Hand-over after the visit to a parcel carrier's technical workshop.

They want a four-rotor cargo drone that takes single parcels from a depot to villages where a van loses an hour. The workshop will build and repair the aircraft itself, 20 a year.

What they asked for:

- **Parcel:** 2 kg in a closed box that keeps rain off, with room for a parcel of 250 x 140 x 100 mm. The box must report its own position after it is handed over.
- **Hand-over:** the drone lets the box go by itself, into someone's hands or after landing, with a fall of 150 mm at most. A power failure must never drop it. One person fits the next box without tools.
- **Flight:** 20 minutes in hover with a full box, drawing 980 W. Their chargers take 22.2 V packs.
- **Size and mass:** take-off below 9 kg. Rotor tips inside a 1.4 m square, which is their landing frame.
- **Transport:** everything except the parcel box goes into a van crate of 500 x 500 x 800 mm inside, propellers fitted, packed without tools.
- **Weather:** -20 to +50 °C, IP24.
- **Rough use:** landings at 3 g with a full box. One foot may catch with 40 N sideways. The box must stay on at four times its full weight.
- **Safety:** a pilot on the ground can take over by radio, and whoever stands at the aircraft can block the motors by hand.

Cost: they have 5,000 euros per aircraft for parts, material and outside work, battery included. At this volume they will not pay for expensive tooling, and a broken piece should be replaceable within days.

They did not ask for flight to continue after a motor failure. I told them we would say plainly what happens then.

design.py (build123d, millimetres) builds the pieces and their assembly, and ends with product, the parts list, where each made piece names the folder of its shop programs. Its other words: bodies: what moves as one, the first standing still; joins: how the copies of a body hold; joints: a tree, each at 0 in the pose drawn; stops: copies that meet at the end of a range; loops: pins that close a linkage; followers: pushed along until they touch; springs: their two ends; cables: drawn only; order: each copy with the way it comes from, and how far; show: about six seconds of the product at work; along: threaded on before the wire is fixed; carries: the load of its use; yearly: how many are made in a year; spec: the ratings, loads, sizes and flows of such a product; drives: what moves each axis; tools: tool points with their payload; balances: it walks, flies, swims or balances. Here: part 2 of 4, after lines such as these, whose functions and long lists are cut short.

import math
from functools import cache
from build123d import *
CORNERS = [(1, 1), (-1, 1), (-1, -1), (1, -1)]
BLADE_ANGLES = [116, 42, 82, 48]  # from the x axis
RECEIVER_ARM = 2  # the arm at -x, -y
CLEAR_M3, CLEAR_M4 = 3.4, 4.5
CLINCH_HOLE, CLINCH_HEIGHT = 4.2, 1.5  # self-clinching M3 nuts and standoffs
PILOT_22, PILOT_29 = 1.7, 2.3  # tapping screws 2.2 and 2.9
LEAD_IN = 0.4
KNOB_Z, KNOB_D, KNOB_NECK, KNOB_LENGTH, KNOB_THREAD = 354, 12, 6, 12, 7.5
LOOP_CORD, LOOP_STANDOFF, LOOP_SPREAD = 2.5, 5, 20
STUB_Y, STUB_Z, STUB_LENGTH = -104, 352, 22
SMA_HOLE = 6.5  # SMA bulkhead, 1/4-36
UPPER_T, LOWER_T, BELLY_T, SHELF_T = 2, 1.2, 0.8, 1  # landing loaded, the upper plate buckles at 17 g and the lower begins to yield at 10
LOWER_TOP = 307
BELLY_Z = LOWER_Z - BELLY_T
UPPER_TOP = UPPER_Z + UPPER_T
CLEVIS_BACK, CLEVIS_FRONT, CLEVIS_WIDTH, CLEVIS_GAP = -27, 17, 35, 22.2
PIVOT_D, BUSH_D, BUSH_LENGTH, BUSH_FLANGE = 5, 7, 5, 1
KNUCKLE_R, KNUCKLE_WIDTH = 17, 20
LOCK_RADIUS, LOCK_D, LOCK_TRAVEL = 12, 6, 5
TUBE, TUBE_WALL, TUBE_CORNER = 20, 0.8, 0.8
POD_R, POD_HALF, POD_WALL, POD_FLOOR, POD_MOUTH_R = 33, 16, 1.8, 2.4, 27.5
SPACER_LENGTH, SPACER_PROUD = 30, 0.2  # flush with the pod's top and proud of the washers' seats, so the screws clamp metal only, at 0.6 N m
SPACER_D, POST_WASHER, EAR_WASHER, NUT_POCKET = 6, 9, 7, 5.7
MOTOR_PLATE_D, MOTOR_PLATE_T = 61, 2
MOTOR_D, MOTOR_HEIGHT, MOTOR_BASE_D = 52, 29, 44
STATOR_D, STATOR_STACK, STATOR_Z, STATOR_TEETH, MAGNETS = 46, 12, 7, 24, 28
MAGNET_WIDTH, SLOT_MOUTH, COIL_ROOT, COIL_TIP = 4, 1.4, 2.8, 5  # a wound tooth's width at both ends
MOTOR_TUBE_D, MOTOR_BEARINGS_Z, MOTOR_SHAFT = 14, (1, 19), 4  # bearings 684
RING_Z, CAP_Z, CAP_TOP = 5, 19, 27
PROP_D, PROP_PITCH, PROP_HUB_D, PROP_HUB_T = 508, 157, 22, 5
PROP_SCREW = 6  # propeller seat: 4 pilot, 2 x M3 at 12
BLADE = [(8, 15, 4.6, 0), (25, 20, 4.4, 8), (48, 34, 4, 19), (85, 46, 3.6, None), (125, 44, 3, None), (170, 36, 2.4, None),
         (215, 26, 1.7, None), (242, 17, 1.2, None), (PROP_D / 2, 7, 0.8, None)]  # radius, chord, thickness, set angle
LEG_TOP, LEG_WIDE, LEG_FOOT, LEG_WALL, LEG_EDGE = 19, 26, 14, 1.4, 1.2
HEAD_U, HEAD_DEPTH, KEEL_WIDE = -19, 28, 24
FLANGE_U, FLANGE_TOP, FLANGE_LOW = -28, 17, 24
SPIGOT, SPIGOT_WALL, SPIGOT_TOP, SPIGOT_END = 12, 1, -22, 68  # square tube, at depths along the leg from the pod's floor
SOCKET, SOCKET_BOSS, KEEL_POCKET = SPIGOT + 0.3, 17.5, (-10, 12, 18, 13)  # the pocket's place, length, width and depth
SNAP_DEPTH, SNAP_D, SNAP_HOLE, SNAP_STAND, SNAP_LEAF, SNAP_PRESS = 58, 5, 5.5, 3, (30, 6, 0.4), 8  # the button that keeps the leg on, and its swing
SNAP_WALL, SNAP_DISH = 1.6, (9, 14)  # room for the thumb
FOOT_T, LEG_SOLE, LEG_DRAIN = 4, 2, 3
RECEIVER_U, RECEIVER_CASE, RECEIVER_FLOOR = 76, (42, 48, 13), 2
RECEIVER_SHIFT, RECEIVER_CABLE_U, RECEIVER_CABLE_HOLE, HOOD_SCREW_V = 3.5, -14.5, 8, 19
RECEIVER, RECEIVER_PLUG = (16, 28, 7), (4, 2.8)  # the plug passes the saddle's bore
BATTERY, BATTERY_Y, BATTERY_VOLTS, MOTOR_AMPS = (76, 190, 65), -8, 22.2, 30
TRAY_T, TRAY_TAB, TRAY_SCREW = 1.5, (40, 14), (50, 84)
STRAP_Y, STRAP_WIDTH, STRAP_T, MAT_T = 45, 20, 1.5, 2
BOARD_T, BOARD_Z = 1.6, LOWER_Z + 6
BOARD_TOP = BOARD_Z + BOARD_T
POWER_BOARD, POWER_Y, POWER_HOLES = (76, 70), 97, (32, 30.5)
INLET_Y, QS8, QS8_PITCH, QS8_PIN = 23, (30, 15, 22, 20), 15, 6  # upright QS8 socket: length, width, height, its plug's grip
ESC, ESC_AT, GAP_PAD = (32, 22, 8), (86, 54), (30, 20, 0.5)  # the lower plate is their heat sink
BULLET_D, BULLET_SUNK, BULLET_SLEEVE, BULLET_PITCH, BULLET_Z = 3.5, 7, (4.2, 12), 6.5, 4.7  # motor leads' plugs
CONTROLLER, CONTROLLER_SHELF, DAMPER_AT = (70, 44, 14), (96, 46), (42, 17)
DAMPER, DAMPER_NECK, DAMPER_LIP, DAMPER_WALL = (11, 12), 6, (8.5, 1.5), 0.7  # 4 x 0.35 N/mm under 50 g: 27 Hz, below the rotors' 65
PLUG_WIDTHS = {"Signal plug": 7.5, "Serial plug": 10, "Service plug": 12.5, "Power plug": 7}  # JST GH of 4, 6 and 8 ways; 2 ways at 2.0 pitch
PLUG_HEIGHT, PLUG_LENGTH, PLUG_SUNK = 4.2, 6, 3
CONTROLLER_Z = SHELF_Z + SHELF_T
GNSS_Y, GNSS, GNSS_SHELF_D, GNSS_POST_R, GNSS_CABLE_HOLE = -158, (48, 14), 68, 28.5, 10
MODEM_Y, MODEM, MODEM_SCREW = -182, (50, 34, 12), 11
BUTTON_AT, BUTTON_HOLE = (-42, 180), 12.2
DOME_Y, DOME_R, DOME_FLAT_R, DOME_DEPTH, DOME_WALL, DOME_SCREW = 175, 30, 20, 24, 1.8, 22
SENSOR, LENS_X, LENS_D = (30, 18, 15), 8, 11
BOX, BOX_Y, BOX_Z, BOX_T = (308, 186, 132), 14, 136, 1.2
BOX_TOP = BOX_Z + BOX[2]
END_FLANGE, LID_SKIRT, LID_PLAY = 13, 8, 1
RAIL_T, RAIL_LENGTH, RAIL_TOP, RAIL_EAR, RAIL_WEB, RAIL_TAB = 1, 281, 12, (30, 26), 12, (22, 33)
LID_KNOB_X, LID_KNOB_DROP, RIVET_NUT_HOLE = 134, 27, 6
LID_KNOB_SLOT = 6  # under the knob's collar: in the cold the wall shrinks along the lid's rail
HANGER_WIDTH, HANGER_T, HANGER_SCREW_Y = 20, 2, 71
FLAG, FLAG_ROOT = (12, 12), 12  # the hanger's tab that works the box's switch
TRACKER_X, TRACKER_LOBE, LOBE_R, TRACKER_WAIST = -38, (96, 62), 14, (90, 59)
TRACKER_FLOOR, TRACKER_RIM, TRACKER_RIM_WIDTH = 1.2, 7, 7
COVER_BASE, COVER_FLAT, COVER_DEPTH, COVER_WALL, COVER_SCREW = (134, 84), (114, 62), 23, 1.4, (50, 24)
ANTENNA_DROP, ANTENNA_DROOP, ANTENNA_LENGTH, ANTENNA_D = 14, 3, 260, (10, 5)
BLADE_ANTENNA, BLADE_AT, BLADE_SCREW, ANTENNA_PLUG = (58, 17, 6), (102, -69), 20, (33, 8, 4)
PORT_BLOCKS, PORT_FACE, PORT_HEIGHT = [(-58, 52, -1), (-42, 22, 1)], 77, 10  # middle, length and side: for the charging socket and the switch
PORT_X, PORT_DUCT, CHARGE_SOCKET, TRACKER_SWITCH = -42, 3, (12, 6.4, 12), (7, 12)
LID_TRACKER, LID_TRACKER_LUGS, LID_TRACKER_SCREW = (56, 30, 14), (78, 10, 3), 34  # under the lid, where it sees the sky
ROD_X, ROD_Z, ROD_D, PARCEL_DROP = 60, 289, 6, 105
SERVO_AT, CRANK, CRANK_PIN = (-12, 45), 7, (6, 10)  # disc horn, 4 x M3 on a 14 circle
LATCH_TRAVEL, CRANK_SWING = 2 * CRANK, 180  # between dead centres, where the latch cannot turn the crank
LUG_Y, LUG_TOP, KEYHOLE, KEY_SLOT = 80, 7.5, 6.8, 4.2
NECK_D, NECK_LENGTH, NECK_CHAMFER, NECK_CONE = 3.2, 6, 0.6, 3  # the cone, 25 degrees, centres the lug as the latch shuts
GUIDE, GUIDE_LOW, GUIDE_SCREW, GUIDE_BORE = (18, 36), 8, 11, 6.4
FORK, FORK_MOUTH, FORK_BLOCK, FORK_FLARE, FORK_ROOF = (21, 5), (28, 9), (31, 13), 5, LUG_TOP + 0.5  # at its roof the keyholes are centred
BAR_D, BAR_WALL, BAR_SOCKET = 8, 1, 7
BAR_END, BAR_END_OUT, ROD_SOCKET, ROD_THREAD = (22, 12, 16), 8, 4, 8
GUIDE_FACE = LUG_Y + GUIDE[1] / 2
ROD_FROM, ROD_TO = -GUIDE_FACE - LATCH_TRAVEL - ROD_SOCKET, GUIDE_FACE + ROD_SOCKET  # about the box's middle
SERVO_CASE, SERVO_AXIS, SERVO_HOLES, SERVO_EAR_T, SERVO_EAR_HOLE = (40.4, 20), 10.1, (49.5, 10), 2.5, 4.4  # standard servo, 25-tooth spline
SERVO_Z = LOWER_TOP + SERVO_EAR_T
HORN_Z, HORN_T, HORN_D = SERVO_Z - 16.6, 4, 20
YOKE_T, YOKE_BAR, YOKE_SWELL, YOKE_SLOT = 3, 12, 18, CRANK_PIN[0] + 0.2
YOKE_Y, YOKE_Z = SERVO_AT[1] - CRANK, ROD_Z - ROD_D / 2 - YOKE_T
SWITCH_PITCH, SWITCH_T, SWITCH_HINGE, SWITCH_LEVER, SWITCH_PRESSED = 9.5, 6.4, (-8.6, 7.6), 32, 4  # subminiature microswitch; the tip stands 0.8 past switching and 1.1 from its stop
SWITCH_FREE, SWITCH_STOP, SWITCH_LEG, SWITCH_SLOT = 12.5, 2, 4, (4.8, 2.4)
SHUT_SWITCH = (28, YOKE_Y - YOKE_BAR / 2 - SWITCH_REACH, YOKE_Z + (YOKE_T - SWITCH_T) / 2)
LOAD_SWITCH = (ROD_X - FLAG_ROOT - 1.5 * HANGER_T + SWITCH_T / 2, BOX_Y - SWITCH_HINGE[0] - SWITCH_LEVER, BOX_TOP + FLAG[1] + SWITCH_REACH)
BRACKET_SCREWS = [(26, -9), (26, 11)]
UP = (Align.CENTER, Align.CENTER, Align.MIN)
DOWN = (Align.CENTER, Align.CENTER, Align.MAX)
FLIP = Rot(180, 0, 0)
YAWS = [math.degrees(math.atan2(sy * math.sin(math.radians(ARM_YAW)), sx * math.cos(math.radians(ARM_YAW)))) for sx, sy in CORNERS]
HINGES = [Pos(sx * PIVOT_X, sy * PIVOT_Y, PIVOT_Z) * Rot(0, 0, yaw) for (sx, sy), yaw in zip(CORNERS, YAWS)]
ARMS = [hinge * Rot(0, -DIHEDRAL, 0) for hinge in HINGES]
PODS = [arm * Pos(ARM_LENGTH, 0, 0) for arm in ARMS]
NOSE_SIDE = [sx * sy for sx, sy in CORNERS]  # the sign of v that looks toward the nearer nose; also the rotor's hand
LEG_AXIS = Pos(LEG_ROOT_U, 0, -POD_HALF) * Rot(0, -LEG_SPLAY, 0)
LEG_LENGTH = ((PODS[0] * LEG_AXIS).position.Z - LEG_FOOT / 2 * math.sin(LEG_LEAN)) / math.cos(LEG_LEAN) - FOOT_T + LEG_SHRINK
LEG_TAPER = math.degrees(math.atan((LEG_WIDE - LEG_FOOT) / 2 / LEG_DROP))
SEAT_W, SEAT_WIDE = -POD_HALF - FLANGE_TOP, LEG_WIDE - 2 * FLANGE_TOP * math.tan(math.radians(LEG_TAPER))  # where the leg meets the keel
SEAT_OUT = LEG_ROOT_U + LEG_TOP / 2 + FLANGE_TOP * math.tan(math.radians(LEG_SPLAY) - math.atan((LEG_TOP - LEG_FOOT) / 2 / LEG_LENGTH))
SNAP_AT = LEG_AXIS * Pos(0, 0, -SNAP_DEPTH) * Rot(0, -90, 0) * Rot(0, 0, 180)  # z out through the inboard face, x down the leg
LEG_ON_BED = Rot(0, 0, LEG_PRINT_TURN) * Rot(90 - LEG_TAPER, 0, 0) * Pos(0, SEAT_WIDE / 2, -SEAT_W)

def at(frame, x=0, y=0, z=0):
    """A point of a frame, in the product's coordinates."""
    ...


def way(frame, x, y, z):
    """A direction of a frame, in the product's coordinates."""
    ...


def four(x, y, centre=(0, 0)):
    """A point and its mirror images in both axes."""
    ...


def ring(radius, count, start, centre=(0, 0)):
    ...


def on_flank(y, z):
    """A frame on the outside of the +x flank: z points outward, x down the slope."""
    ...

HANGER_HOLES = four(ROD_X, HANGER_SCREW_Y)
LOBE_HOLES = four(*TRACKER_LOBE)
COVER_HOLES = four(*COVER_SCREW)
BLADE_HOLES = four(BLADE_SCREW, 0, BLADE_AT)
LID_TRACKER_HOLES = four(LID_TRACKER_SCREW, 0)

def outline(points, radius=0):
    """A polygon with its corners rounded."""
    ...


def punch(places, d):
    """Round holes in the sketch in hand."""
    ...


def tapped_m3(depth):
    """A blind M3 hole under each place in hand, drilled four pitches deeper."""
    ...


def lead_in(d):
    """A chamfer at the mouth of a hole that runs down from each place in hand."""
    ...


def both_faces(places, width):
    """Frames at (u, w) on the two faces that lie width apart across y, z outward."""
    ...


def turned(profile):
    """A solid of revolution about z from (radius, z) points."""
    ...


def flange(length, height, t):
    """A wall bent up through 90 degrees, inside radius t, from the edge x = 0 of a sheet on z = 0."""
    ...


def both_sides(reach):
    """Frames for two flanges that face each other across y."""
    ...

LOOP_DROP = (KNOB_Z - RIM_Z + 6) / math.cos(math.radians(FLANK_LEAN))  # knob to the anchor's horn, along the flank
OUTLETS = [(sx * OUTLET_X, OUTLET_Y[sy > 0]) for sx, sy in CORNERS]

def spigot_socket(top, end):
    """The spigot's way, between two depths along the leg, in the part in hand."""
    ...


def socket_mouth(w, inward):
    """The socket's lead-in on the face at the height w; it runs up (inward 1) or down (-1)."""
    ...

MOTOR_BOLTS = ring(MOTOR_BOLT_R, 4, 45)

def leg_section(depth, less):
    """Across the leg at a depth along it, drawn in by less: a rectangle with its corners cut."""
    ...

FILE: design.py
def make_leg():
    def side(x, depth):
        return at(LEG_AXIS, x, 0, -depth)[::2]

    half = LEG_TOP / 2
    with BuildPart() as leg:
        with BuildSketch(Plane.XZ):
            add(outline([(FLANGE_U, SEAT_W), (FLANGE_U, -POD_HALF - FLANGE_LOW), side(-half + 0.2, HEAD_DEPTH - 1),
                         side(-LEG_FOOT / 2, LEG_LENGTH), side(LEG_FOOT / 2, LEG_LENGTH), (SEAT_OUT, SEAT_W)]))
        extrude(amount=LEG_WIDE / 2, both=True)
        for s in (-1, 1):
            split(bisect_by=Plane((0, s * LEG_WIDE / 2, -POD_HALF), z_dir=way(Rot(-s * LEG_TAPER, 0, 0), 0, s, 0)), keep=Keep.BOTTOM)
        chamfer(leg.edges().filter_by(lambda e: e.length > LEG_LENGTH / 2), LEG_EDGE)
        for depth in (SPIGOT_END + 1 + LEG_SOLE, LEG_LENGTH - LEG_SOLE):  # hollow
            with BuildSketch(Plane(LEG_AXIS).offset(-depth)):
                add(leg_section(depth, LEG_WALL))
        loft(mode=Mode.SUBTRACT)
        with Locations(*[LEG_AXIS * Pos(0, 0, -depth) for depth in (SPIGOT_END, LEG_LENGTH)]):
            Cylinder(LEG_DRAIN / 2, 4 * LEG_SOLE, mode=Mode.SUBTRACT)
        spigot_socket(0, SPIGOT_END + 1)
        add(socket_mouth(SEAT_W, -1), mode=Mode.SUBTRACT)
        with Locations(SNAP_AT):  # the button's hole, in a dish
            Cylinder(SNAP_HOLE / 2 + 0.1, LEG_TOP, align=UP, mode=Mode.SUBTRACT)
            with Locations((0, 0, SOCKET / 2 + SNAP_WALL)):
                Cone(SNAP_DISH[0] / 2, SNAP_DISH[1] / 2, (SNAP_DISH[1] - SNAP_DISH[0]) / 2, align=UP, mode=Mode.SUBTRACT)
    with BuildPart() as lying:  # on one flank, as it is printed
        with Locations(LEG_ON_BED):
            add(leg.part)
    return lying.part


def make_foot():
    with BuildPart() as foot:
        with BuildSketch() as sole:
            Rectangle(LEG_FOOT, LEG_FOOT)
            chamfer(sole.vertices(), LEG_EDGE)
            punch([(0, 0)], LEG_DRAIN + 1)
        extrude(amount=FOOT_T)
    return foot.part


def make_receiver_saddle():
    length, width, _ = RECEIVER_CASE
    with BuildPart() as saddle:
        with BuildSketch():
            RectangleRounded(length, width, 6)
            punch(four(0, HOOD_SCREW_V), 2.5)
        extrude(amount=RECEIVER_FLOOR)
        with Locations((RECEIVER_CABLE_U, 0, 0)):  # lines the cable's hole in the tube
            Cylinder(RECEIVER_CABLE_HOLE / 2 - 0.2, TUBE_WALL + 0.5, align=DOWN)
            Cylinder(RECEIVER_CABLE_HOLE / 2 - 1.5, 2 * RECEIVER_FLOOR, mode=Mode.SUBTRACT)
        with Locations(*four(0, TUBE / 2 + 1.2)):  # lips that straddle the tube
            Box(length - 8, 2, 5, align=DOWN)
    return saddle.part


def make_receiver_hood():
    length, width, height = RECEIVER_CASE
    with BuildPart() as hood:
        with BuildSketch():
            RectangleRounded(length, width, 6)
        extrude(amount=height)
        chamfer(hood.edges().group_by(Axis.Z)[-1], 1.5)
        with BuildSketch():
            RectangleRounded(length - 3.6, width - 3.6, 4.2)
            with Locations(*four(0, HOOD_SCREW_V + 2)):
                SlotOverall(10, 6, rotation=90, mode=Mode.SUBTRACT)
        extrude(amount=height - 1.8, mode=Mode.SUBTRACT)
        with Locations(*four(0, HOOD_SCREW_V)):
            Cylinder(PILOT_22 / 2, 9, align=UP, mode=Mode.SUBTRACT)
    return hood.part


# ---------------------------------------------------------------- latch

def make_latch_guide():
    """A fork for one lug, with cheeks and a flared mouth; the origin is on the rod's axis."""
    top = BELLY_Z - ROD_Z
    with BuildPart() as guide:
        with Locations((0, 0, top)):
            Box(*GUIDE, top + GUIDE_LOW, align=DOWN)
        chamfer(guide.edges().group_by(Axis.Z)[0].filter_by(Axis.Y), 3)
        with BuildSketch(Plane.XY.offset(top)):
            RectangleRounded(*FORK_BLOCK, 2)
        extrude(amount=-top - GUIDE_LOW)
        for z, size in ((FORK_ROOF, FORK), (FORK_FLARE - GUIDE_LOW, FORK), (-GUIDE_LOW, FORK_MOUTH)):
            with BuildSketch(Plane.XY.offset(z)):
                Rectangle(*size)
        loft(ruled=True, mode=Mode.SUBTRACT)
        Cylinder(GUIDE_BORE / 2, GUIDE[1], rotation=(90, 0, 0), mode=Mode.SUBTRACT)
        with Locations(*both_faces([(0, 0)], GUIDE[1])):
            lead_in(GUIDE_BORE)
        with Locations(*[face * FLIP * Pos(0, 0, LEAD_IN) for face in both_faces([(0, 0)], FORK[1])]):
            lead_in(GUIDE_BORE + 2 * LEAD_IN)
        with Locations(*[(x, y, top) for x, y in four(0, GUIDE_SCREW)]):  # M3 inserts
            Cylinder(2, 8.5, align=DOWN, mode=Mode.SUBTRACT)
    return guide.part


NECKS = [s * LUG_Y - LATCH_TRAVEL for s in (-1, 1)]  # they reach the lugs when the latch opens


def make_latch_rod():
    r, half = ROD_D / 2, NECK_LENGTH / 2
    neck = [(r, -half - NECK_CHAMFER), (r - NECK_CHAMFER, -half), (NECK_D / 2, -half), (NECK_D / 2, half), (r, half + NECK_CONE)]
    necks = [(x, z + along) for z in NECKS for x, along in neck]
    with BuildPart() as rod:
        add(turned([(0, ROD_FROM), (r - 0.4, ROD_FROM), (r, ROD_FROM + 0.4), *necks, (r, ROD_TO - 0.4), (r - 0.4, ROD_TO), (0, ROD_TO)]))
        with Locations(Pos(0, 0, ROD_TO), Pos(0, 0, ROD_FROM) * FLIP):
            tapped_m3(ROD_THREAD)
        with Locations((0, 0, YOKE_Y - BOX_Y)):  # M3 for the yoke
            Cylinder(1.5, 2 * ROD_D, rotation=(90, 0, 0), mode=Mode.SUBTRACT)
    return rod.part


def make_bar_end():
    """Joins a rod to a cross bar, and stops on the guide, which lies at z = 0."""
    length, depth, height = BAR_END
    with BuildPart() as block:
        with BuildSketch():
            with Locations((BAR_END_OUT - length / 2, 0)):
                RectangleRounded(length, height, 3)
        extrude(amount=depth)
        Cylinder(ROD_D / 2 + 0.15, ROD_SOCKET, align=UP, mode=Mode.SUBTRACT)
        with Locations(FLIP):
            lead_in(ROD_D + 0.3)
        Cylinder(CLEAR_M3 / 2, depth, align=UP, mode=Mode.SUBTRACT)
        with BuildSketch(Plane.YZ.offset(BAR_END_OUT - length)):
            with Locations((0, depth / 2)):
                Circle(BAR_D / 2 + 0.1)
        extrude(amount=BAR_SOCKET, mode=Mode.SUBTRACT)
    return block.part


BAR_LENGTH = 2 * (ROD_X + BAR_END_OUT - BAR_END[0] + BAR_SOCKET)


def make_cross_bar():
    with BuildPart() as bar:
        with BuildSketch(Plane.YZ):
            Circle(BAR_D / 2)
            Circle(BAR_D / 2 - BAR_WALL, mode=Mode.SUBTRACT)
        extrude(amount=BAR_LENGTH / 2, both=True)
    return bar.part


SLOT_X = SERVO_AT[0] + CRANK / 2


def yoke_slot():
    """The crank pin drives the yoke both ways; the slot ends where the pin is at dead centre."""
    with BuildSketch() as slot:
        with Locations((SLOT_X, 0)):
            SlotCenterToCenter(CRANK, YOKE_SLOT)
    return slot.sketch


def make_latch_yoke():
    """Screwed under both rods."""
    end, bar, swell = ROD_X + YOKE_BAR / 2, YOKE_BAR / 2, YOKE_SWELL / 2
    side = [(-end, bar), (SLOT_X - 22, bar), (SLOT_X - 12, swell), (SLOT_X + 12, swell), (SLOT_X + 22, bar), (end, bar)]
    with BuildPart() as yoke:
        with BuildSketch():
            add(outline(side + [(x, -y) for x, y in side[::-1]], 3))
            add(yoke_slot(), mode=Mode.SUBTRACT)
            punch(four(ROD_X, 0), CLEAR_M3)
        extrude(amount=YOKE_T)
    return yoke.part


SHUT_SWITCH_AT = Pos(*SHUT_SWITCH)
LOAD_SWITCH_AT = Plane(LOAD_SWITCH, x_dir=(0, 1, 0), z_dir=(-1, 0, 0)).location
SHUT_HOLES, LOAD_HOLES = ([frame * Pos(s * SWITCH_PITCH / 2, 0, 0) for s in (-1, 1)] for frame in (SHUT_SWITCH_AT, LOAD_SWITCH_AT))


def make_switch_bracket():
    """Hangs under the belly: a block over the latch's switch and a leg beside the box's."""
    (shut_x, shut_y, shut_z), (load_x, load_y, load_z), (spine_x, spine_y) = SHUT_SWITCH, LOAD_SWITCH, BRACKET_SCREWS[0]
    corner, leg_x = (Align.MIN, Align.MIN, Align.MAX), load_x - SWITCH_T - SWITCH_LEG
    with BuildPart() as bracket:
        with Locations((spine_x - 5, spine_y - 5, BELLY_Z)):
            Box(10, shut_y - spine_y + 5, 9, align=corner)
            Box(leg_x - spine_x + 5, 12, 6, align=corner)
        with Locations((leg_x, load_y - 10, BELLY_Z)):
            Box(SWITCH_LEG, 20, BELLY_Z - load_z + 4.5, align=corner)
        with Locations((shut_x - 9, shut_y - 5, BELLY_Z)):
            Box(18, 10, BELLY_Z - shut_z - SWITCH_T, align=corner)
        with Locations((DAMPER_AT[0], -DAMPER_AT[1], BELLY_Z)):  # clears a damper's lip
            Cone(DAMPER_LIP[0] / 2 - 4, DAMPER_LIP[0] / 2 + 1.5, 5.5, align=DOWN, mode=Mode.SUBTRACT)
        with Locations(*[(x, y, BELLY_Z) for x, y in BRACKET_SCREWS]):
            Cylinder(PILOT_29 / 2, 8, align=DOWN, mode=Mode.SUBTRACT)
        with Locations(*SHUT_HOLES):
            Cylinder(PILOT_22 / 2, SWITCH_T + 8, align=UP, mode=Mode.SUBTRACT)
        with BuildSketch(Plane(LOAD_SWITCH_AT)):  # the box's switch is set in slots
            with Locations(*four(SWITCH_PITCH / 2, 0)):
                SlotOverall(*SWITCH_SLOT, rotation=90)
        extrude(amount=SWITCH_T + SWITCH_LEG, mode=Mode.SUBTRACT)
    return bracket.part


# ---------------------------------------------------------------- parcel box

BOX_BEND = 2 * BOX_T  # outside radius
END_SIZE = (BOX[1] - 2 * BOX_T, BOX[2] - 2 * BOX_T)  # across, high
END_SIDE_FLANGE = END_SIZE[1] - BOX_BEND
WALL_HEIGHT = BOX[2] - BOX_T
SKIRTS = [length - BOX_BEND for length in BOX[:2]]
RAIL_Y = END_SIZE[0] / 2 - LID_PLAY - 2 * RAIL_T  # where its bend begins
RAIL_KNOB = LID_KNOB_DROP - BOX_T
TRACKER_HOLES = [([(TRACKER_X + x, y) for x, y in LOBE_HOLES], CLEAR_M4), ([(TRACKER_X + x, y) for x, y in COVER_HOLES] + BLADE_HOLES, CLEAR_M3)]


def make_box_wrap():
    """The floor and both long walls."""
    with BuildPart() as wrap:
        with BuildSketch():
            Rectangle(BOX[0], BOX[1] - 2 * BOX_BEND)
            for places, d in TRACKER_HOLES:
                punch(places, d)
        extrude(amount=BOX_T)
        with Locations(*both_sides(BOX[1] / 2 - BOX_BEND)):
            add(flange(BOX[0], WALL_HEIGHT, BOX_T))
        with BuildSketch(Plane.XZ):
            with Locations(*four(LID_KNOB_X, 0, (0, BOX[2] - LID_KNOB_DROP))):
                SlotOverall(LID_KNOB_SLOT, CLEAR_M4)
        extrude(amount=BOX[1], both=True, mode=Mode.SUBTRACT)
    return wrap.part


def box_end_panel():
    """x runs up from the box's floor, y across."""
    width, height = END_SIZE
    with BuildSketch() as panel:
        with Locations((BOX_BEND, 0)):
            Rectangle(height - BOX_BEND, width - 2 * BOX_BEND, align=(Align.MIN, Align.CENTER))
    return panel.sketch


def make_box_end():
    """Welded along three flanges; the gaps at its two lower corners drain the box."""
    width = END_SIZE[0]
    with BuildPart() as end:
        extrude(box_end_panel(), amount=BOX_T)
        with Locations(Pos(BOX_BEND, 0, 0) * Rot(0, 0, 180)):
            add(flange(width - 2 * BOX_BEND, END_FLANGE, BOX_T))
        with Locations(*[Pos(BOX_BEND + END_SIDE_FLANGE / 2, 0, 0) * side for side in both_sides(width / 2 - BOX_BEND)]):
            add(flange(END_SIDE_FLANGE, END_FLANGE, BOX_T))
    return end.part


def make_box_lid():
    """Lies on its top face. It covers the walls' edges, and its skirts shed the rain outside them."""
    with BuildPart() as lid:
        with BuildSketch():
            Rectangle(*BOX[:2])
            punch(HANGER_HOLES + LID_TRACKER_HOLES, CLEAR_M3)
        extrude(amount=BOX_T)
        with Locations(*both_sides(BOX[1] / 2)):
            add(flange(SKIRTS[0], LID_SKIRT, BOX_T))
        with Locations(*[Rot(0, 0, 90) * side for side in both_sides(BOX[0] / 2)]):
            add(flange(SKIRTS[1], LID_SKIRT, BOX_T))
    return lid.part


def rail_top():
    """What lies under the lid, inward from the bend at y = 0, with an ear for each hanger."""
    top, ear, half = 2 * RAIL_T - RAIL_TOP, 2 * RAIL_T - RAIL_EAR[1], RAIL_EAR[0] / 2
    side = [(ROD_X - 2 * half, top), (ROD_X - half, ear), (ROD_X + half, ear), (ROD_X + 2 * half, top), (RAIL_LENGTH / 2, top), (RAIL_LENGTH / 2, 0)]
    with BuildSketch() as flat:
        add(outline(side + [(-x, y) for x, y in side[::-1]]))
        punch(four(ROD_X, 0, (0, HANGER_SCREW_Y - RAIL_Y)), CLEAR_M3)
    return flat.sketch


def rail_cut():
    """Out of the hanging flange, y down from the lid: all but a web and a tab for each knob."""
    with BuildSketch() as cut:
        with Locations((0, RAIL_WEB)):
            RectangleRounded(RAIL_LENGTH - 2 * RAIL_TAB[0], 2 * RAIL_TAB[1], 6, align=(Align.CENTER, Align.MIN))
        with Locations(*four(LID_KNOB_X, 0, (0, RAIL_KNOB))):
            Circle(RIVET_NUT_HOLE / 2)
    return cut.sketch


def make_lid_rail():
    """An angle under the lid that takes the load from two knobs to both hangers."""
    with BuildPart() as rail:
        extrude(rail_top(), amount=RAIL_T)
        with Locations(Rot(0, 0, 90)):
            add(flange(RAIL_LENGTH, RAIL_TAB[1], RAIL_T))
        with BuildSketch(Plane.XZ):
            add(rail_cut())
        extrude(amount=-3 * RAIL_T, mode=Mode.SUBTRACT)
    return rail.part


KEYHOLE_Z = ROD_Z - BOX_TOP - math.sqrt(KEYHOLE ** 2 - KEY_SLOT ** 2) / 2 + math.sqrt(ROD_D ** 2 - KEY_SLOT ** 2) / 2  # the rod bears on the slot's lips
LUG_HEIGHT = ROD_Z - BOX_TOP + LUG_TOP
HANGER_BEND = LUG_Y - 1.5 * HANGER_T


def keyhole_cut():
    """About the keyhole's centre, y upward: the hole, the slot for the neck with its lead-in, and the lug's corners."""
    top, half = LUG_HEIGHT - KEYHOLE_Z, HANGER_WIDTH / 2
    with BuildSketch() as cut:
        Circle(KEYHOLE / 2)
        side = [(KEY_SLOT / 2, 0), (KEY_SLOT / 2, top - 2), (KEY_SLOT / 2 + 2, top), (half - 3, top), (half + 1, top - 4), (half + 1, top + 1)]
        add(outline(side + [(-x, y) for x, y in side[::-1]]))
    return cut.sketch


def hanger_slots():
    with BuildSketch() as slots:
        with GridLocations(0, 74, 1, 2):
            SlotOverall(50, 10, rotation=90)
    return slots.sketch


def make_hanger():
    """A strap across the lid with a keyhole lug at each end and a flag for the switch."""
    with BuildPart() as hanger:
        with BuildSketch():
            Rectangle(HANGER_WIDTH, 2 * HANGER_BEND)
            Rectangle(FLAG_ROOT, FLAG[0], align=(Align.MAX, Align.CENTER))
            punch(four(0, HANGER_SCREW_Y), CLINCH_HOLE)
            add(hanger_slots(), mode=Mode.SUBTRACT)
        extrude(amount=HANGER_T)
        with Locations(*both_sides(HANGER_BEND)):
            add(flange(HANGER_WIDTH, LUG_HEIGHT, HANGER_T))
        with BuildSketch(Plane.XZ):
            with Locations((0, KEYHOLE_Z)):
                add(keyhole_cut())
        extrude(amount=2 * LUG_Y, both=True, mode=Mode.SUBTRACT)
        with Locations(Rot(0, 0, 180) * Pos(FLAG_ROOT, 0, 0)):
            add(flange(*FLAG, HANGER_T))
    return hanger.part


def tracker_outline(less):
    """Four round lobes joined by hollow sides."""
    (x, y), (waist_x, waist_y) = TRACKER_LOBE, TRACKER_WAIST
    end_r = ((x - waist_x) ** 2 + y ** 2 - LOBE_R ** 2) / (2 * (LOBE_R + x - waist_x))
    side_r = ((y - waist_y) ** 2 + x ** 2 - LOBE_R ** 2) / (2 * (LOBE_R + y - waist_y))
    lobe = Vector(x, y)
    on_end, on_side = (lobe + (centre - lobe).normalized() * (LOBE_R - less) for centre in (Vector(waist_x + end_r, 0), Vector(0, waist_y + side_r)))
    with BuildSketch() as shape:
        with BuildLine():
            for sx, sy in CORNERS:
                ThreePointArc(*[(sx * p.X, sy * p.Y) for p in (on_end, lobe + Vector(1, 1).normalized() * (LOBE_R - less), on_side)])
            for s in (-1, 1):
                ThreePointArc((s * on_end.X, -on_end.Y), (s * (waist_x - less), 0), (s * on_end.X, on_end.Y))
                ThreePointArc((-on_side.X, s * on_side.Y), (0, s * (waist_y - less)), (on_side.X, s * on_side.Y))
        make_face()
    return shape.sketch


CHARGE_AT, TRACKER_SWITCH_AT = (Pos(PORT_X, side * PORT_FACE, PORT_HEIGHT / 2) * Rot(-90 * side, 0, 0) for _, _, side in PORT_BLOCKS)  # z outward


def make_tracker_base():
    """Lies on the face that meets the box."""
    with BuildPart() as base:
        extrude(tracker_outline(0), amount=TRACKER_RIM, dir=(0, 0, 1))
        chamfer(base.edges().group_by(Axis.Z)[-1], 2)
        with BuildSketch():  # a block on each long side
            for x, length, side in PORT_BLOCKS:
                with Locations((x, side * (PORT_FACE - 15))):
                    RectangleRounded(length, 30, 3)
        extrude(amount=PORT_HEIGHT)
        with BuildSketch(Plane.XY.offset(TRACKER_FLOOR)):
            add(tracker_outline(TRACKER_RIM_WIDTH))
        extrude(amount=PORT_HEIGHT, dir=(0, 0, 1), mode=Mode.SUBTRACT)
        with BuildSketch(Plane(CHARGE_AT)):  # both units are bedded in sealant
            RectangleRounded(CHARGE_SOCKET[0] + 0.2, CHARGE_SOCKET[1] + 0.2, 2)
        extrude(amount=-CHARGE_SOCKET[2] - 0.5, mode=Mode.SUBTRACT)
        with Locations(TRACKER_SWITCH_AT):
            Cylinder(TRACKER_SWITCH[0] / 2 + 0.1, TRACKER_SWITCH[1] + 0.5, align=DOWN, mode=Mode.SUBTRACT)
        with Locations(CHARGE_AT, TRACKER_SWITCH_AT):
            Cylinder(PORT_DUCT / 2, 30, align=DOWN, mode=Mode.SUBTRACT)
        with Locations(*LOBE_HOLES):
            Cylinder(CLEAR_M4 / 2, TRACKER_RIM, align=UP, mode=Mode.SUBTRACT)
        with Locations(*COVER_HOLES):
            Cylinder(CLEAR_M3 / 2, TRACKER_RIM, align=UP, mode=Mode.SUBTRACT)
    return base.part


ANTENNA_SEAT = Pos(-COVER_BASE[0] / 2, 0, ANTENNA_DROP - TRACKER_FLOOR) * Rot(0, ANTENNA_DROOP - 90, 0)  # on the cover, z outward
PLUG_SEAT = Rot(0, 0, 180) * ANTENNA_SEAT


def make_tracker_cover():
    with BuildPart() as cover:
        for less, top, mode in ((0, COVER_DEPTH, Mode.ADD), (2 * COVER_WALL, COVER_DEPTH - COVER_WALL, Mode.SUBTRACT)):
            for z in (0, top):
                with BuildSketch(Plane.XY.offset(z)):
                    RectangleRounded(*[a + (b - a) * z / COVER_DEPTH - less for a, b in zip(COVER_BASE, COVER_FLAT)], 16 - z / 4 - less / 2)
            loft(mode=mode)
        with BuildSketch(Plane.XZ):  # a boss for each antenna
            x, z = -COVER_BASE[0] / 2, ANTENNA_DROP - TRACKER_FLOOR
            lean = math.tan(math.radians(ANTENNA_DROOP))
            add(outline([(x - z * lean, 0), (x + 12, 0), (x + 12, COVER_DEPTH), (x + (COVER_DEPTH - z) * lean, COVER_DEPTH)]))
            mirror(about=Plane.YZ)
        extrude(amount=9, both=True)
        with Locations(*[seat * Pos(0, 0, -3) for seat in (ANTENNA_SEAT, PLUG_SEAT)]):
            with Locations((COVER_DEPTH - COVER_WALL - z - 0.5, 0, 0)):
                Box(COVER_DEPTH, 14, 12, align=(Align.MAX, Align.CENTER, Align.MAX), mode=Mode.SUBTRACT)
            Cylinder(SMA_HOLE / 2, 8, mode=Mode.SUBTRACT)
        with Locations((PORT_X, 0, PORT_HEIGHT / 2 - TRACKER_FLOOR)):  # for the socket's and the switch's leads, sealed in
            Cylinder(PORT_DUCT / 2, COVER_BASE[1], rotation=(90, 0, 0), mode=Mode.SUBTRACT)
        with Locations(*COVER_HOLES):  # posts with M3 inserts
            Cylinder(4, COVER_DEPTH - 1, align=UP)
            Cylinder(2, 8, align=UP, mode=Mode.SUBTRACT)
    return cover.part


# ---------------------------------------------------------------- bought: fasteners

def hexagon_socket(z, across, depth):
    with BuildPart() as key:
        with BuildSketch(Plane.XY.offset(z)):
            RegularPolygon(across / 2, 6, major_radius=False)
        extrude(amount=-depth)
    return key.part


def shank(d, length):
    return [(0, -length), (0.38 * d, -length), (d / 2, 0.12 * d - length), (d / 2, 0)]


@cache
def make_button_screw(d, length):
    """ISO 7380"""
    r, height = 0.95 * d, 0.55 * d
    with BuildPart() as screw:
        with BuildSketch(Plane.XZ):
            with BuildLine():
                Polyline((0.4 * d, height), (0, height), *shank(d, length), (r, 0), (r, 0.15 * height))
                RadiusArc((r, 0.15 * height), (0.4 * d, height), -d)
            make_face()
        revolve(axis=Axis.Z)
        add(hexagon_socket(height, {3: 2, 4: 2.5}[d], 0.6 * height), mode=Mode.SUBTRACT)
    return screw.part


@cache
def make_cap_screw(d, length):
    """ISO 4762"""
    r, key = {2: (1.9, 1.5), 3: (2.75, 2.5), 4: (3.5, 3)}[d]
    with BuildPart() as screw:
        add(turned([*shank(d, length), (r, 0), (r, 0.9 * d), (r - 0.1 * d, d), (0, d)]))
        add(hexagon_socket(d, key, 0.55 * d), mode=Mode.SUBTRACT)
    return screw.part


@cache
def make_tapping_screw(d, length):
    r, height = 0.95 * d, 0.83 * d
    with BuildPart() as screw:
        add(turned([(0, -length), (0.1 * d, -length), (d / 2, 0.8 * d - length), (d / 2, 0), (r, 0), (r, 0.55 * height), (0.65 * r, height), (0, height)]))
        with Locations((0, 0, height)):
            for turn in (0, 90):
                Box(d, 0.22 * d, height, rotation=(0, 0, turn), mode=Mode.SUBTRACT)
    return screw.part


def sleeve(outer, bore, low, high):
    return turned([(bore / 2, low), (outer / 2, low), (outer / 2, high), (bore / 2, high)])


def hexagon_nut(across, bore, low, high):
    with BuildPart() as nut:
        with BuildSketch(Plane.XY.offset(low)):
            RegularPolygon(across / 2, 6, major_radius=False)
            Circle(bore / 2, mode=Mode.SUBTRACT)
        extrude(amount=high - low)
    return nut.part


def make_lock_nut(d):
    """ISO 10511"""
    across, hexagon, height = {3: (5.5, 2.4, 4), 4: (7, 3.2, 5)}[d]
    with BuildPart() as nut:
        add(hexagon_nut(across, d, 0, hexagon))
        add(turned([(d / 2, hexagon), (0.47 * across, hexagon), (0.4 * across, height), (d / 2, height)]))
    return nut.part


def make_pod_spacer():
    with BuildPart() as spacer:
        Cylinder(SPACER_D / 2, SPACER_LENGTH, align=UP)
        chamfer(spacer.edges().filter_by(GeomType.CIRCLE), 0.2)
        Cylinder(1.6, SPACER_LENGTH, align=UP, mode=Mode.SUBTRACT)
        chamfer(spacer.edges().filter_by(GeomType.CIRCLE).sort_by(SortBy.RADIUS)[:2], 0.15)
    return spacer.part


def make_clinch_nut():
    return turned([(1.5, -0.9), (CLINCH_HOLE / 2, -0.9), (CLINCH_HOLE / 2, 0), (3.15, 0), (3.15, CLINCH_HEIGHT), (1.5, CLINCH_HEIGHT)])


def make_rivet_nut():
    return turned([(2, -10), (2.95, -10), (2.95, 0), (4.5, 0), (4.5, LID_PLAY), (2.35, LID_PLAY), (2.35, -5.5), (2, -5.5)])


def make_thumb_screw():
    with BuildPart() as screw:
        add(turned([*shank(4, 12), (4, 0), (4, 6), (7.5, 6), (8, 6.5), (8, 9), (7.5, 9.5), (0, 9.5)]))
        with Locations((0, 0, 8)):
            with PolarLocations(8, 16):
                Box(0.8, 0.9, 4, mode=Mode.SUBTRACT)
    return screw.part


def make_pivot_bolt():
    """Shoulder screw 5 x 35, M4; the shoulder's end lies on z = 0."""
    r = PIVOT_D / 2 - 0.01
    with BuildPart() as bolt:
        add(turned([*shank(4, 8), (r - 0.15, 0), (r, 0.15), (r, CLEVIS_WIDTH), (4.5, CLEVIS_WIDTH), (4.5, CLEVIS_WIDTH + 3.6), (4.1, CLEVIS_WIDTH + 4), (0, CLEVIS_WIDTH + 4)]))
        add(hexagon_socket(CLEVIS_WIDTH + 4, 2.5, 2), mode=Mode.SUBTRACT)
    return bolt.part


def make_pivot_bush():
    low = BUSH_FLANGE - BUSH_LENGTH
    return turned([(PIVOT_D / 2 + 0.01, low), (BUSH_D / 2 - 0.3, low), (BUSH_D / 2, low + 0.5), (BUSH_D / 2, 0), (5.5, 0), (5.5, BUSH_FLANGE), (PIVOT_D / 2 + 0.01, BUSH_FLANGE)])


def make_button_leaf():
    """The snap button's spring, in the spigot; the tube's axis is x, and the button points up z."""
    (length, width, t), flat = SNAP_LEAF, SNAP_D / 2 + 2
    z, back = SPIGOT / 2 - SPIGOT_WALL - t / 2, flat + t / 2 - length
    with BuildPart() as leaf:
        with BuildSketch(Plane.XZ):
            with BuildLine():
                FilletPolyline((flat, z), (-flat, z), (back, 2), (back, -2), (-flat, -z - 0.2), (flat, -z - 0.2), radius=1.5)  # its heel presses on the far wall
            trace(line_width=t)
        extrude(amount=width / 2, both=True)
    return leaf.part


def make_leg_button():
    with BuildPart() as button:
        with Locations((0, 0, SPIGOT / 2 - SPIGOT_WALL)):
            Cylinder(SNAP_D / 2, SPIGOT_WALL + SNAP_STAND, align=UP)
        fillet(button.edges().group_by(Axis.Z)[-1], 1.2)
    return button.part


# ---------------------------------------------------------------- bought: rubber and webbing

def make_grommet(hole, bore, panel, lip):
    r = hole / 2
    upper = [(bore / 2, lip), (r + 0.6 * lip, lip), (r + lip, 0.6 * lip), (r + lip, 0), (r, 0)]
    return turned(upper + [(x, -panel - z) for x, z in upper[::-1]])


def make_damper():
    """A hollow ball that buttons into the lower plate and the shelf; its foot is closed."""
    (d, height), neck, (lip, lip_t) = DAMPER, DAMPER_NECK / 2, DAMPER_LIP
    r, low, high, bore = lip / 2, -LOWER_T, height + SHELF_T, neck - 1.2
    with BuildPart() as damper:
        with BuildSketch(Plane.XZ):
            with BuildLine():
                Polyline((bore, 1), (0, 1), (0, low - lip_t), (neck, low - lip_t), (r, low - 0.6), (r, low), (neck, low), (neck, 0), (r, 0), (r, 1.5))
                ThreePointArc((r, 1.5), (d / 2, height / 2), (r, height - 1.5))
                Polyline((r, height - 1.5), (r, height), (neck, height), (neck, high), (r, high), (r, high + 0.6), (neck, high + lip_t), (bore, high + lip_t), (bore, height - 1))
                ThreePointArc((bore, height - 1), (d / 2 - DAMPER_WALL, height / 2), (bore, 1))
            make_face()
        revolve(axis=Axis.Z)
    return damper.part


def make_canopy_loop():
    """A rubber ring, stretched from the knob at the origin to the anchor's horn."""
    r = (KNOB_NECK + LOOP_CORD) / 2
    spread = LOOP_SPREAD / 2 - r
    with BuildSketch() as course:
        add(outline([(0, 0), (LOOP_DROP, -spread), (LOOP_DROP, spread)]))
        offset(amount=r)
    path = course.wire()
    with BuildPart() as loop:
        with BuildSketch(Plane(path @ 0, z_dir=path % 0)):
            Circle(LOOP_CORD / 2)
        sweep(path=path)
    return loop.part


def make_battery_strap():
    width, height = BATTERY[0], BATTERY[2] + MAT_T + TRAY_T
    with BuildPart() as strap:
        with BuildSketch(Plane.XZ) as section:
            with Locations((0, height / 2)):
                Rectangle(width + 2 * STRAP_T, height + 2 * STRAP_T)
                fillet(section.vertices(), STRAP_T)
                Rectangle(width, height, mode=Mode.SUBTRACT)
        extrude(amount=STRAP_WIDTH / 2, both=True)
    return strap.part

# ---------------------------------------------------------------- bought: motor and propeller

def make_motor_base():
    with BuildPart() as base:
        with BuildSketch():
            Circle(MOTOR_BASE_D / 2)
            with PolarLocations(MOTOR_BASE_D / 2, 4):  # open between the four arms
                Circle(8, mode=Mode.SUBTRACT)
            punch(MOTOR_BOLTS, 3)
        extrude(amount=4.5)
        Cylinder(MOTOR_TUBE_D / 2, MOTOR_BEARINGS_Z[1] + 4, align=UP)
        Cylinder(3.7, MOTOR_HEIGHT, align=UP, mode=Mode.SUBTRACT)
        with Locations((0, 0, MOTOR_BEARINGS_Z[0] - 1), (0, 0, MOTOR_BEARINGS_Z[1])):
            Cylinder(4.5, 5, align=UP, mode=Mode.SUBTRACT)
    return base.part


def make_motor_stator():
    with BuildPart() as stator:
        with BuildSketch(Plane.XY.offset(STATOR_Z)):  # laminations
            Circle(STATOR_D / 2)
            with PolarLocations(STATOR_D / 2, STATOR_TEETH, 180 / STATOR_TEETH):
                Rectangle(4, SLOT_MOUTH, mode=Mode.SUBTRACT)
            Circle(STATOR_D / 2 - 1.5, mode=Mode.SUBTRACT)
            Circle(12.5)
            Circle(MOTOR_TUBE_D / 2, mode=Mode.SUBTRACT)
        extrude(amount=STATOR_STACK)
        with BuildSketch(Plane.XY.offset(STATOR_Z - 2)):  # coils
            with PolarLocations(0, STATOR_TEETH):
                add(outline([(12, -COIL_ROOT / 2), (STATOR_D / 2 - 1.3, -COIL_TIP / 2), (STATOR_D / 2 - 1.3, COIL_TIP / 2), (12, COIL_ROOT / 2)]))
        extrude(amount=STATOR_STACK + 4)
    return stator.part


def make_motor_ring():
    """The steel ring of the bell, lined with magnets."""
    with BuildPart() as ring_:
        add(sleeve(MOTOR_D, MOTOR_D - 2.4, RING_Z, CAP_Z))
        with Locations((0, 0, STATOR_Z)):
            with PolarLocations(STATOR_D / 2 + 0.4, MAGNETS):
                Box(1.7, MAGNET_WIDTH, STATOR_STACK, align=(Align.MIN, Align.CENTER, Align.MIN))
    return ring_.part


def make_motor_bell():
    r, shaft, top = MOTOR_D / 2, MOTOR_SHAFT / 2, MOTOR_HEIGHT + PROP_HUB_T + 1
    with BuildPart() as bell:
        add(turned([(0, 0.3), (shaft + 0.7, 0.3), (shaft + 0.7, MOTOR_BEARINGS_Z[0]), (shaft, MOTOR_BEARINGS_Z[0]), (shaft, MOTOR_BEARINGS_Z[1] + 4),
                    (shaft + 0.7, MOTOR_BEARINGS_Z[1] + 4), (shaft + 0.7, CAP_TOP - 3.6), (9, CAP_TOP - 3.6), (11, CAP_TOP - 2), (r - 5, CAP_TOP - 2), (r - 1.5, CAP_TOP - 5), (r - 1.5, CAP_Z),
                    (r, CAP_Z), (r, CAP_TOP - 4), (r - 4, CAP_TOP), (9, CAP_TOP), (9, MOTOR_HEIGHT), (shaft, MOTOR_HEIGHT), (shaft, top - 0.4), (shaft - 0.4, top), (0, top)]))
        with BuildSketch(Plane.XY.offset(CAP_TOP)):  # air windows
            with PolarLocations(16, 6, 30):
                RectangleRounded(8, 10, 2)
        extrude(amount=-3, mode=Mode.SUBTRACT)
        with Locations(*[(x, y, MOTOR_HEIGHT) for x, y in four(PROP_SCREW, 0)]):
            Cylinder(1.5, 5.6, align=DOWN, mode=Mode.SUBTRACT)
    return bell.part


def make_motor_bearing():
    with BuildPart() as bearing:
        add(sleeve(9, MOTOR_SHAFT + 0.02, 0, 4))
        for z in (0, 3.8):  # shields
            add(sleeve(7.8, 5.4, z, z + 0.2), mode=Mode.SUBTRACT)
    return bearing.part


def propeller(hand):
    """hand 1 turns anticlockwise seen from above, -1 clockwise."""
    aerofoil = [(-0.6, 0), (-0.25, 0.45), (0.12, 0.62), (0.34, 0.35), (0.4, 0), (0.3, -0.3), (0, -0.36), (-0.3, -0.22)]
    with BuildPart() as blade:
        for radius, chord, thickness, angle in BLADE:
            angle = math.degrees(math.atan(PROP_PITCH / (2 * math.pi * radius))) if angle is None else angle
            with BuildSketch(Plane.YZ.offset(radius).rotated((hand * angle, 0, 0))):
                with BuildLine():
                    points = [(hand * chord * x, thickness * (y - 0.13)) for x, y in aerofoil]
                    Spline(*points[:5])
                    Spline(*points[4:], points[0])
                make_face()
        loft()
    with BuildPart() as prop:
        Cylinder(PROP_HUB_D / 2, PROP_HUB_T, align=UP)
        with Locations(*[Pos(0, 0, PROP_HUB_T / 2) * Rot(0, 0, turn) for turn in (0, 180)]):
            add(blade.part)
        Cylinder(MOTOR_SHAFT / 2 + 0.02, PROP_HUB_T, align=UP, mode=Mode.SUBTRACT)
        with Locations(*four(PROP_SCREW, 0)):
            Cylinder(1.6, PROP_HUB_T, align=UP, mode=Mode.SUBTRACT)
    return prop.part


# ---------------------------------------------------------------- bought: electrics

def case(length, width, height, radius):
    with BuildPart() as block:
        with BuildSketch():
            RectangleRounded(length, width, radius)
        extrude(amount=height)
    return block.part


BULLETS = [Pos(ESC[0] / 2, v * BULLET_PITCH, BULLET_Z) * Rot(0, 90, 0) for v in (-1, 0, 1)]  # on a speed controller, z outward


def make_speed_controller():
    """Lies on its heat spreader; the motor's sockets look toward +x."""
    length, width, height = ESC
    with BuildPart() as esc:
        add(case(length - 2, width - 2, 1.5, 1))
        with Locations((0, 0, 1.5)):
            add(case(length, width, height - 1.5, 1))  # the potted board
        with Locations(*BULLETS):
            Cylinder(BULLET_D / 2, BULLET_SUNK + 0.5, align=DOWN, mode=Mode.SUBTRACT)
    return esc.part


def make_phase_plug():
    r, (sleeve_d, length) = BULLET_D / 2 + 0.01, BULLET_SLEEVE
    return turned([(0, -BULLET_SUNK), (r - 0.5, -BULLET_SUNK), (r, 0.5 - BULLET_SUNK), (r, 0), (sleeve_d / 2, 0), (sleeve_d / 2, length), (0, length)])


def make_battery():
    with BuildPart() as pack:
        Box(*BATTERY, align=UP)
        fillet(pack.edges(), 3)
    return pack.part


def xt_housing(width, height, start, end, less=0):
    """The keyed section of an XT plug, along x, on z = 0."""
    with BuildPart() as housing:
        with BuildSketch(Plane.YZ.offset(start)):
            w, low, high, key = width / 2 - less, less, height - less, height / 3
            add(outline([(-w, low), (w - key, low), (w, low + key), (w, high - key), (w - key, high), (-w, high)]))
        extrude(amount=end - start)
    return housing.part


XT60 = (15.6, 8, 16, 8)  # width, height, socket's length, plug's grip


def xt_socket(size, pitch, pin):
    """Board socket; the origin lies between its solder pins."""
    width, height, length, _ = size
    with BuildPart() as socket:
        add(xt_housing(width, height, -2.5, length))
        add(xt_housing(width, height, length / 2, length, 1), mode=Mode.SUBTRACT)
        with Locations(*four(0, pitch / 2)):
            Cylinder(pin / 2, BOARD_T + 1, align=DOWN)
    return socket.part


def xt_plug(size):
    width, height, length, grip = size
    with BuildPart() as plug:
        add(xt_housing(width, height, length / 2, length, 0.98))
        add(xt_housing(width, height, length, length + grip))
    return plug.part


def qs8_housing(low, high, less=0):
    """The keyed section of a QS8 plug, along z."""
    x, y, key = QS8[0] / 2 - less, QS8[1] / 2 - less, QS8[1] / 4
    with BuildPart() as housing:
        with BuildSketch(Plane.XY.offset(low)):
            add(outline([(x, -y), (x, y), (key - x, y), (-x, y - key), (-x, key - y), (key - x, -y)], 1))
        extrude(amount=high - low)
    return housing.part


def make_battery_socket():
    """Stands on the board, with its solder posts through it."""
    with BuildPart() as socket:
        add(qs8_housing(0, QS8[2]))
        add(qs8_housing(QS8[2] / 2, QS8[2], 1.2), mode=Mode.SUBTRACT)
        with Locations(*four(QS8_PITCH / 2, 0)):
            Cylinder(QS8_PIN / 2, BOARD_T + 1, align=DOWN)
    return socket.part


def make_battery_plug():
    with BuildPart() as plug:
        add(qs8_housing(QS8[2] / 2, QS8[2], 1.18))
        add(qs8_housing(QS8[2], QS8[2] + QS8[3]))
    return plug.part


def controller_socket(along, turn):
    """On the side of the flight controller that looks toward turn; z points out."""
    reach = CONTROLLER[turn % 180 == 90] / 2
    return Rot(0, 0, turn) * Plane((reach, along, CONTROLLER[2] / 2), x_dir=(0, 1, 0), z_dir=(1, 0, 0)).location


SOCKETS = {  # what each serves: its plug and its place
    **{f"motor {k + 1}": ("Signal plug", controller_socket(12 * sx * sy, 90 - 90 * sx)) for k, (sx, sy) in enumerate(CORNERS)},
    "receiver": ("Signal plug", controller_socket(0, 180)), "button": ("Signal plug", controller_socket(-9, 90)),
    "satellites": ("Serial plug", controller_socket(-25, 270)), "modem": ("Serial plug", controller_socket(26, 270)), "landing": ("Serial plug", controller_socket(-21, 90)),
    "signals": ("Service plug", controller_socket(12, 270)),
    "power_1": ("Power plug", controller_socket(-13, 270)), "power_2": ("Power plug", controller_socket(-2, 270)),
}


def sockets_for(plug):
    return [place for kind, place in SOCKETS.values() if kind == plug]


def small_plug(width, height=PLUG_HEIGHT):
    with BuildPart() as plug:
        with Locations((0, 0, -PLUG_SUNK)):
            Box(width, height, PLUG_LENGTH, align=UP)
        chamfer(plug.edges().filter_by(Axis.Z).group_by(Axis.Y)[0], height / 4)  # its key
        with Locations((0, height / 2, PLUG_LENGTH - PLUG_SUNK)):  # thumb latch
            Box(0.4 * width, height / 2, 2.5, align=DOWN)
    return plug.part


def socket_for(plug):
    """The room that grips a small plug."""
    return scale(plug, (0.995, 0.995, 1), mode=Mode.PRIVATE)


RECEIVER_SOCKET = Plane((-RECEIVER[0] / 2, 0, RECEIVER[2] / 2 + 1), x_dir=(0, -1, 0), z_dir=(-1, 0, 0)).location


def make_pilot_receiver():
    with BuildPart() as receiver:
        add(case(*RECEIVER, 1))
        with Locations(RECEIVER_SOCKET):
            add(socket_for(small_plug(*RECEIVER_PLUG)), mode=Mode.SUBTRACT)
    return receiver.part


def make_flight_controller():
    length, width, height = CONTROLLER
    with BuildPart() as unit:
        add(case(length, width, height, 3))
        chamfer(unit.edges().group_by(Axis.Z)[-1], 1)
        with Locations((0, 0, height)):  # lid of the inertial sensors
            Box(24, 24, 1, mode=Mode.SUBTRACT)
            Box(23, 23, 1, align=DOWN)
        for plug, plug_width in PLUG_WIDTHS.items():
            with Locations(*sockets_for(plug)):
                add(socket_for(small_plug(plug_width)), mode=Mode.SUBTRACT)
    return unit.part


def make_satellite_receiver():
    with BuildPart() as puck:
        Cylinder(GNSS[0] / 2, GNSS[1], align=UP)
        fillet(puck.edges().group_by(Axis.Z)[-1], 5)
    return puck.part


def make_modem():
    with BuildPart() as modem:
        add(case(*MODEM, 2))
        with Locations((0, 0, MODEM[2])):
            with GridLocations(6, 0, 7, 1):  # cooling fins
                Box(3, MODEM[1], 4, mode=Mode.SUBTRACT)
        with Locations(*four(0, MODEM_SCREW)):
            Cylinder(1.5, 6, align=UP, mode=Mode.SUBTRACT)
    return modem.part


def make_landing_sensor():
    with BuildPart() as sensor:
        add(case(*SENSOR, 4))
        with Locations(*four(LENS_X, 0)):
            Cylinder(LENS_D / 2, DOME_WALL + 1.5, align=DOWN)
    return sensor.part


def antenna(length, root_d, tip_d):
    """Rod on an SMA bulkhead; it seats on z = 0."""
    r, tip, knee = root_d / 2, tip_d / 2, 0.3 * length
    return turned([(0, -9), (3.175, -9), (3.175, 0), (r, 0), (r, knee), (r - 0.7, knee + 1), (tip, length - 1), (tip - 1, length), (0, length)])


def make_blade_antenna():
    with BuildPart() as blade:
        add(case(*BLADE_ANTENNA, 3))
        chamfer(blade.edges().group_by(Axis.Z)[-1], 1.5)
        with Locations(*four(BLADE_SCREW, 0)):
            Cylinder(1.5, BLADE_ANTENNA[2] - 1, align=UP, mode=Mode.SUBTRACT)
    return blade.part


def make_lid_tracker():
    """Its back, with a lug at each end, lies on z = 0 and meets the lid."""
    length, width, thickness = LID_TRACKER_LUGS
    with BuildPart() as tracker:
        add(case(*LID_TRACKER, 3))
        with BuildSketch():
            SlotOverall(length, width)
        extrude(amount=thickness)
        with Locations(*LID_TRACKER_HOLES):
            Cylinder(CLEAR_M3 / 2, 4 * thickness, mode=Mode.SUBTRACT)
    return tracker.part


def make_charging_socket():
    """Potted USB-C socket; its flange seats on z = 0."""
    width, height, depth = CHARGE_SOCKET
    with BuildPart() as socket:
        with Locations((0, 0, -depth)):
            add(case(width, height, depth, 2))
        add(case(width + 3, height + 2.4, 1.2, 3))
        with BuildSketch(Plane.XY.offset(1.2)):  # USB Type-C receptacle
            SlotOverall(8.34, 2.56)
            Rectangle(6.69, 0.7, mode=Mode.SUBTRACT)
        extrude(amount=-6.2, mode=Mode.SUBTRACT)
    return socket.part


def make_tracker_switch():
    """Potted push switch; its head seats on z = 0."""
    r, depth = TRACKER_SWITCH[0] / 2, TRACKER_SWITCH[1]
    return turned([(0, -depth), (r, -depth), (r, 0), (r + 1.2, 0), (r + 1.2, 1.2), (r - 0.5, 1.2), (r - 0.5, 2.4), (r - 1, 3), (0, 3)])


def make_arming_button():
    """12 mm sealed push button; its head seats on z = 0."""
    with BuildPart() as button:
        add(turned([(0, -18), (5, -18), (5, -12), (6, -12), (6, 0), (7, 0), (7, 0.7), (6.2, 1.5), (4.5, 1.5), (4.5, 1.8), (0, 1.8)]))
        with Locations((-2.5, 0, -18), (2.5, 0, -18)):
            Box(0.5, 2.2, 5, align=DOWN)
    return button.part


def make_servo_case():
    """The ears' underside lies on z = 0 and the output on the z axis."""
    length, width = SERVO_CASE
    with BuildPart() as servo:
        with Locations((SERVO_AXIS - length / 2, 0, -26.7)):
            add(case(length, width, 36.7, 1))
        with BuildSketch():
            with Locations((SERVO_AXIS - length / 2, 0)):
                RectangleRounded(SERVO_HOLES[0] + 5, width, 1.6)
                punch(four(SERVO_HOLES[0] / 2, SERVO_HOLES[1] / 2), SERVO_EAR_HOLE)
        extrude(amount=SERVO_EAR_T)
        with Locations((0, 0, 10)):
            Cylinder(6.5, 1.6, align=UP)
            with Locations((-8, 0)):
                Cylinder(5, 1.6, align=UP)
        with Locations((0, 0, 9.6)):
            Cylinder(3.15, 2, align=UP, mode=Mode.SUBTRACT)
    return servo.part


def spline(height):
    with BuildPart() as shaft:
        Cylinder(2.95, height, align=UP)
        with PolarLocations(2.95, 25):
            Box(0.6, 0.3, height, align=UP, mode=Mode.SUBTRACT)
    return shaft.part


def make_servo_output():
    with BuildPart() as output:
        with Locations((0, 0, 9.6)):
            Cylinder(2.95, 2.4, align=UP)
        with Locations((0, 0, 12)):
            add(spline(3.4))
        with Locations((0, 0, 15.4)):
            Cylinder(1.5, 5.5, align=DOWN, mode=Mode.SUBTRACT)
    return output.part


def make_servo_horn():
    """Its outer face lies on z = 0."""
    with BuildPart() as horn:
        with BuildSketch():
            Circle(HORN_D / 2)
            punch([(0, 0)], 3.2)
            punch(ring(CRANK, 4, 0), 3)
        extrude(amount=-HORN_T)
        with Locations((0, 0, -1.2 - HORN_T)):
            add(spline(HORN_T), mode=Mode.SUBTRACT)
    return horn.part


SWITCH_TAGS = (-8, 0.8, 8)  # common, normally open, normally closed


def make_switch_case():
    with BuildPart() as switch:
        with Locations((0, 2.2, 0)):
            Box(19.8, 10.2, SWITCH_T, align=UP)
        chamfer(switch.edges().filter_by(Axis.Z), 0.4)
        with Locations(*four(SWITCH_PITCH / 2, 0)):
            Cylinder(1.2, SWITCH_T, align=UP, mode=Mode.SUBTRACT)
        with Locations((*SWITCH_HINGE, SWITCH_T / 2)):
            Cylinder(0.65, 3.8, mode=Mode.SUBTRACT)
        with Locations(*[(x, -6.1, SWITCH_T / 2) for x in SWITCH_TAGS]):
            Box(0.5, 6.4, 3.2)
    return switch.part


def make_switch_lever():
    with BuildPart() as lever:
        with Locations(Pos(*SWITCH_HINGE, SWITCH_T / 2) * Rot(0, 0, SWITCH_PRESSED)):
            Cylinder(0.6, 3.6)
            Box(SWITCH_LEVER, 0.3, 3.6, align=(Align.MIN, Align.CENTER, Align.CENTER))
    return lever.part


# ---------------------------------------------------------------- places

def upright(places, z):
    return [Pos(x, y, z) for x, y in places]


def inverted(places, z):
    return [Pos(x, y, z) * FLIP for x, y in places]


def on_each(frames, places):
    return [frame * place for frame in frames for place in places]


def cheek(k, v, u=0):
    """A frame on the line across hinge k, v toward the nose side, with z pointing that way."""
    return HINGES[k] * Pos(u, NOSE_SIDE[k] * v, 0) * Rot(-90 * NOSE_SIDE[k], 0, 0)


LOCKS = [cheek(k, CLEVIS_WIDTH / 2, -LOCK_RADIUS) for k in range(4)]
PIVOTS = [cheek(k, -CLEVIS_WIDTH / 2) for k in range(4)]
BUSHES = both_faces([(0, 0)], KNUCKLE_WIDTH)
MOTORS = [pod * Pos(0, 0, POD_HALF + MOTOR_PLATE_T) for pod in PODS]
ROTORS = [motor * Rot(0, 0, angle - yaw) for motor, angle, yaw in zip(MOTORS, BLADE_ANGLES, YAWS)]
SADDLE = ARMS[RECEIVER_ARM] * Pos(RECEIVER_U, 0, TUBE / 2)
FLANKS = [Rot(0, 0, turn) for turn in (0, 180)]
KNOBS = [flank * on_flank(0, KNOB_Z) for flank in FLANKS]
STUB = on_flank(STUB_Y, STUB_Z)
OUTLET_FRAMES = [Pos(x, POWER_Y + y, BOARD_TOP) * Rot(0, 0, 0 if x > 0 else 180) for x, y in OUTLETS]
INLET = Pos(0, POWER_Y + INLET_Y, BOARD_TOP)
ESCS = [Pos(sx * ESC_AT[0], sy * ESC_AT[1], LOWER_TOP + GAP_PAD[2]) * Rot(0, 0, -90 * sy) for sx, sy in CORNERS]
PILOT_RECEIVER = SADDLE * Pos(RECEIVER_SHIFT, 0, RECEIVER_FLOOR)
CONTROLLER_AT = Pos(0, 0, CONTROLLER_Z)
TRAY_TOP = UPPER_TOP + TRAY_T
SENSOR_Z = BELLY_Z - DOME_DEPTH + DOME_WALL
BUTTON = Pos(*BUTTON_AT, BELLY_Z) * FLIP
SERVO = Pos(*SERVO_AT, SERVO_Z) * FLIP
HORN = Pos(*SERVO_AT, HORN_Z) * Rot(0, 0, -90) * FLIP
BAR_FACES = (BOX_Y + GUIDE_FACE, BOX_Y - GUIDE_FACE - LATCH_TRAVEL)
BAR_ENDS = [Plane((sx * ROD_X, y, ROD_Z), x_dir=(sx, 0, 0), z_dir=(0, sy, 0)).location for y, sy in zip(BAR_FACES, (1, -1)) for sx in (1, -1)]
ALONG_Y = Rot(-90, 0, 0)
YOKE = Pos(0, YOKE_Y, YOKE_Z)
PARCEL = Pos(0, BOX_Y, BOX_Z)
BOX_ENDS = [PARCEL * Plane((s * BOX[0] / 2, 0, BOX_T), x_dir=(0, 0, 1), z_dir=(-s, 0, 0)).location for s in (1, -1)]
LID_KNOBS = [PARCEL * Pos(sx * LID_KNOB_X, sy * BOX[1] / 2, BOX[2] - LID_KNOB_DROP) * Rot(-90 * sy, 0, 0) for sx, sy in CORNERS]
TRACKER = PARCEL * Pos(TRACKER_X, 0, 0) * FLIP
COVER = TRACKER * Pos(0, 0, TRACKER_FLOOR)
MODULE_X, CELL_X = -25, 26  # in the tracker
WASHER_M2, WASHER_M3, WASHER_M4, WIDE_WASHER_M3 = 0.3, 0.5, 0.8, 0.8
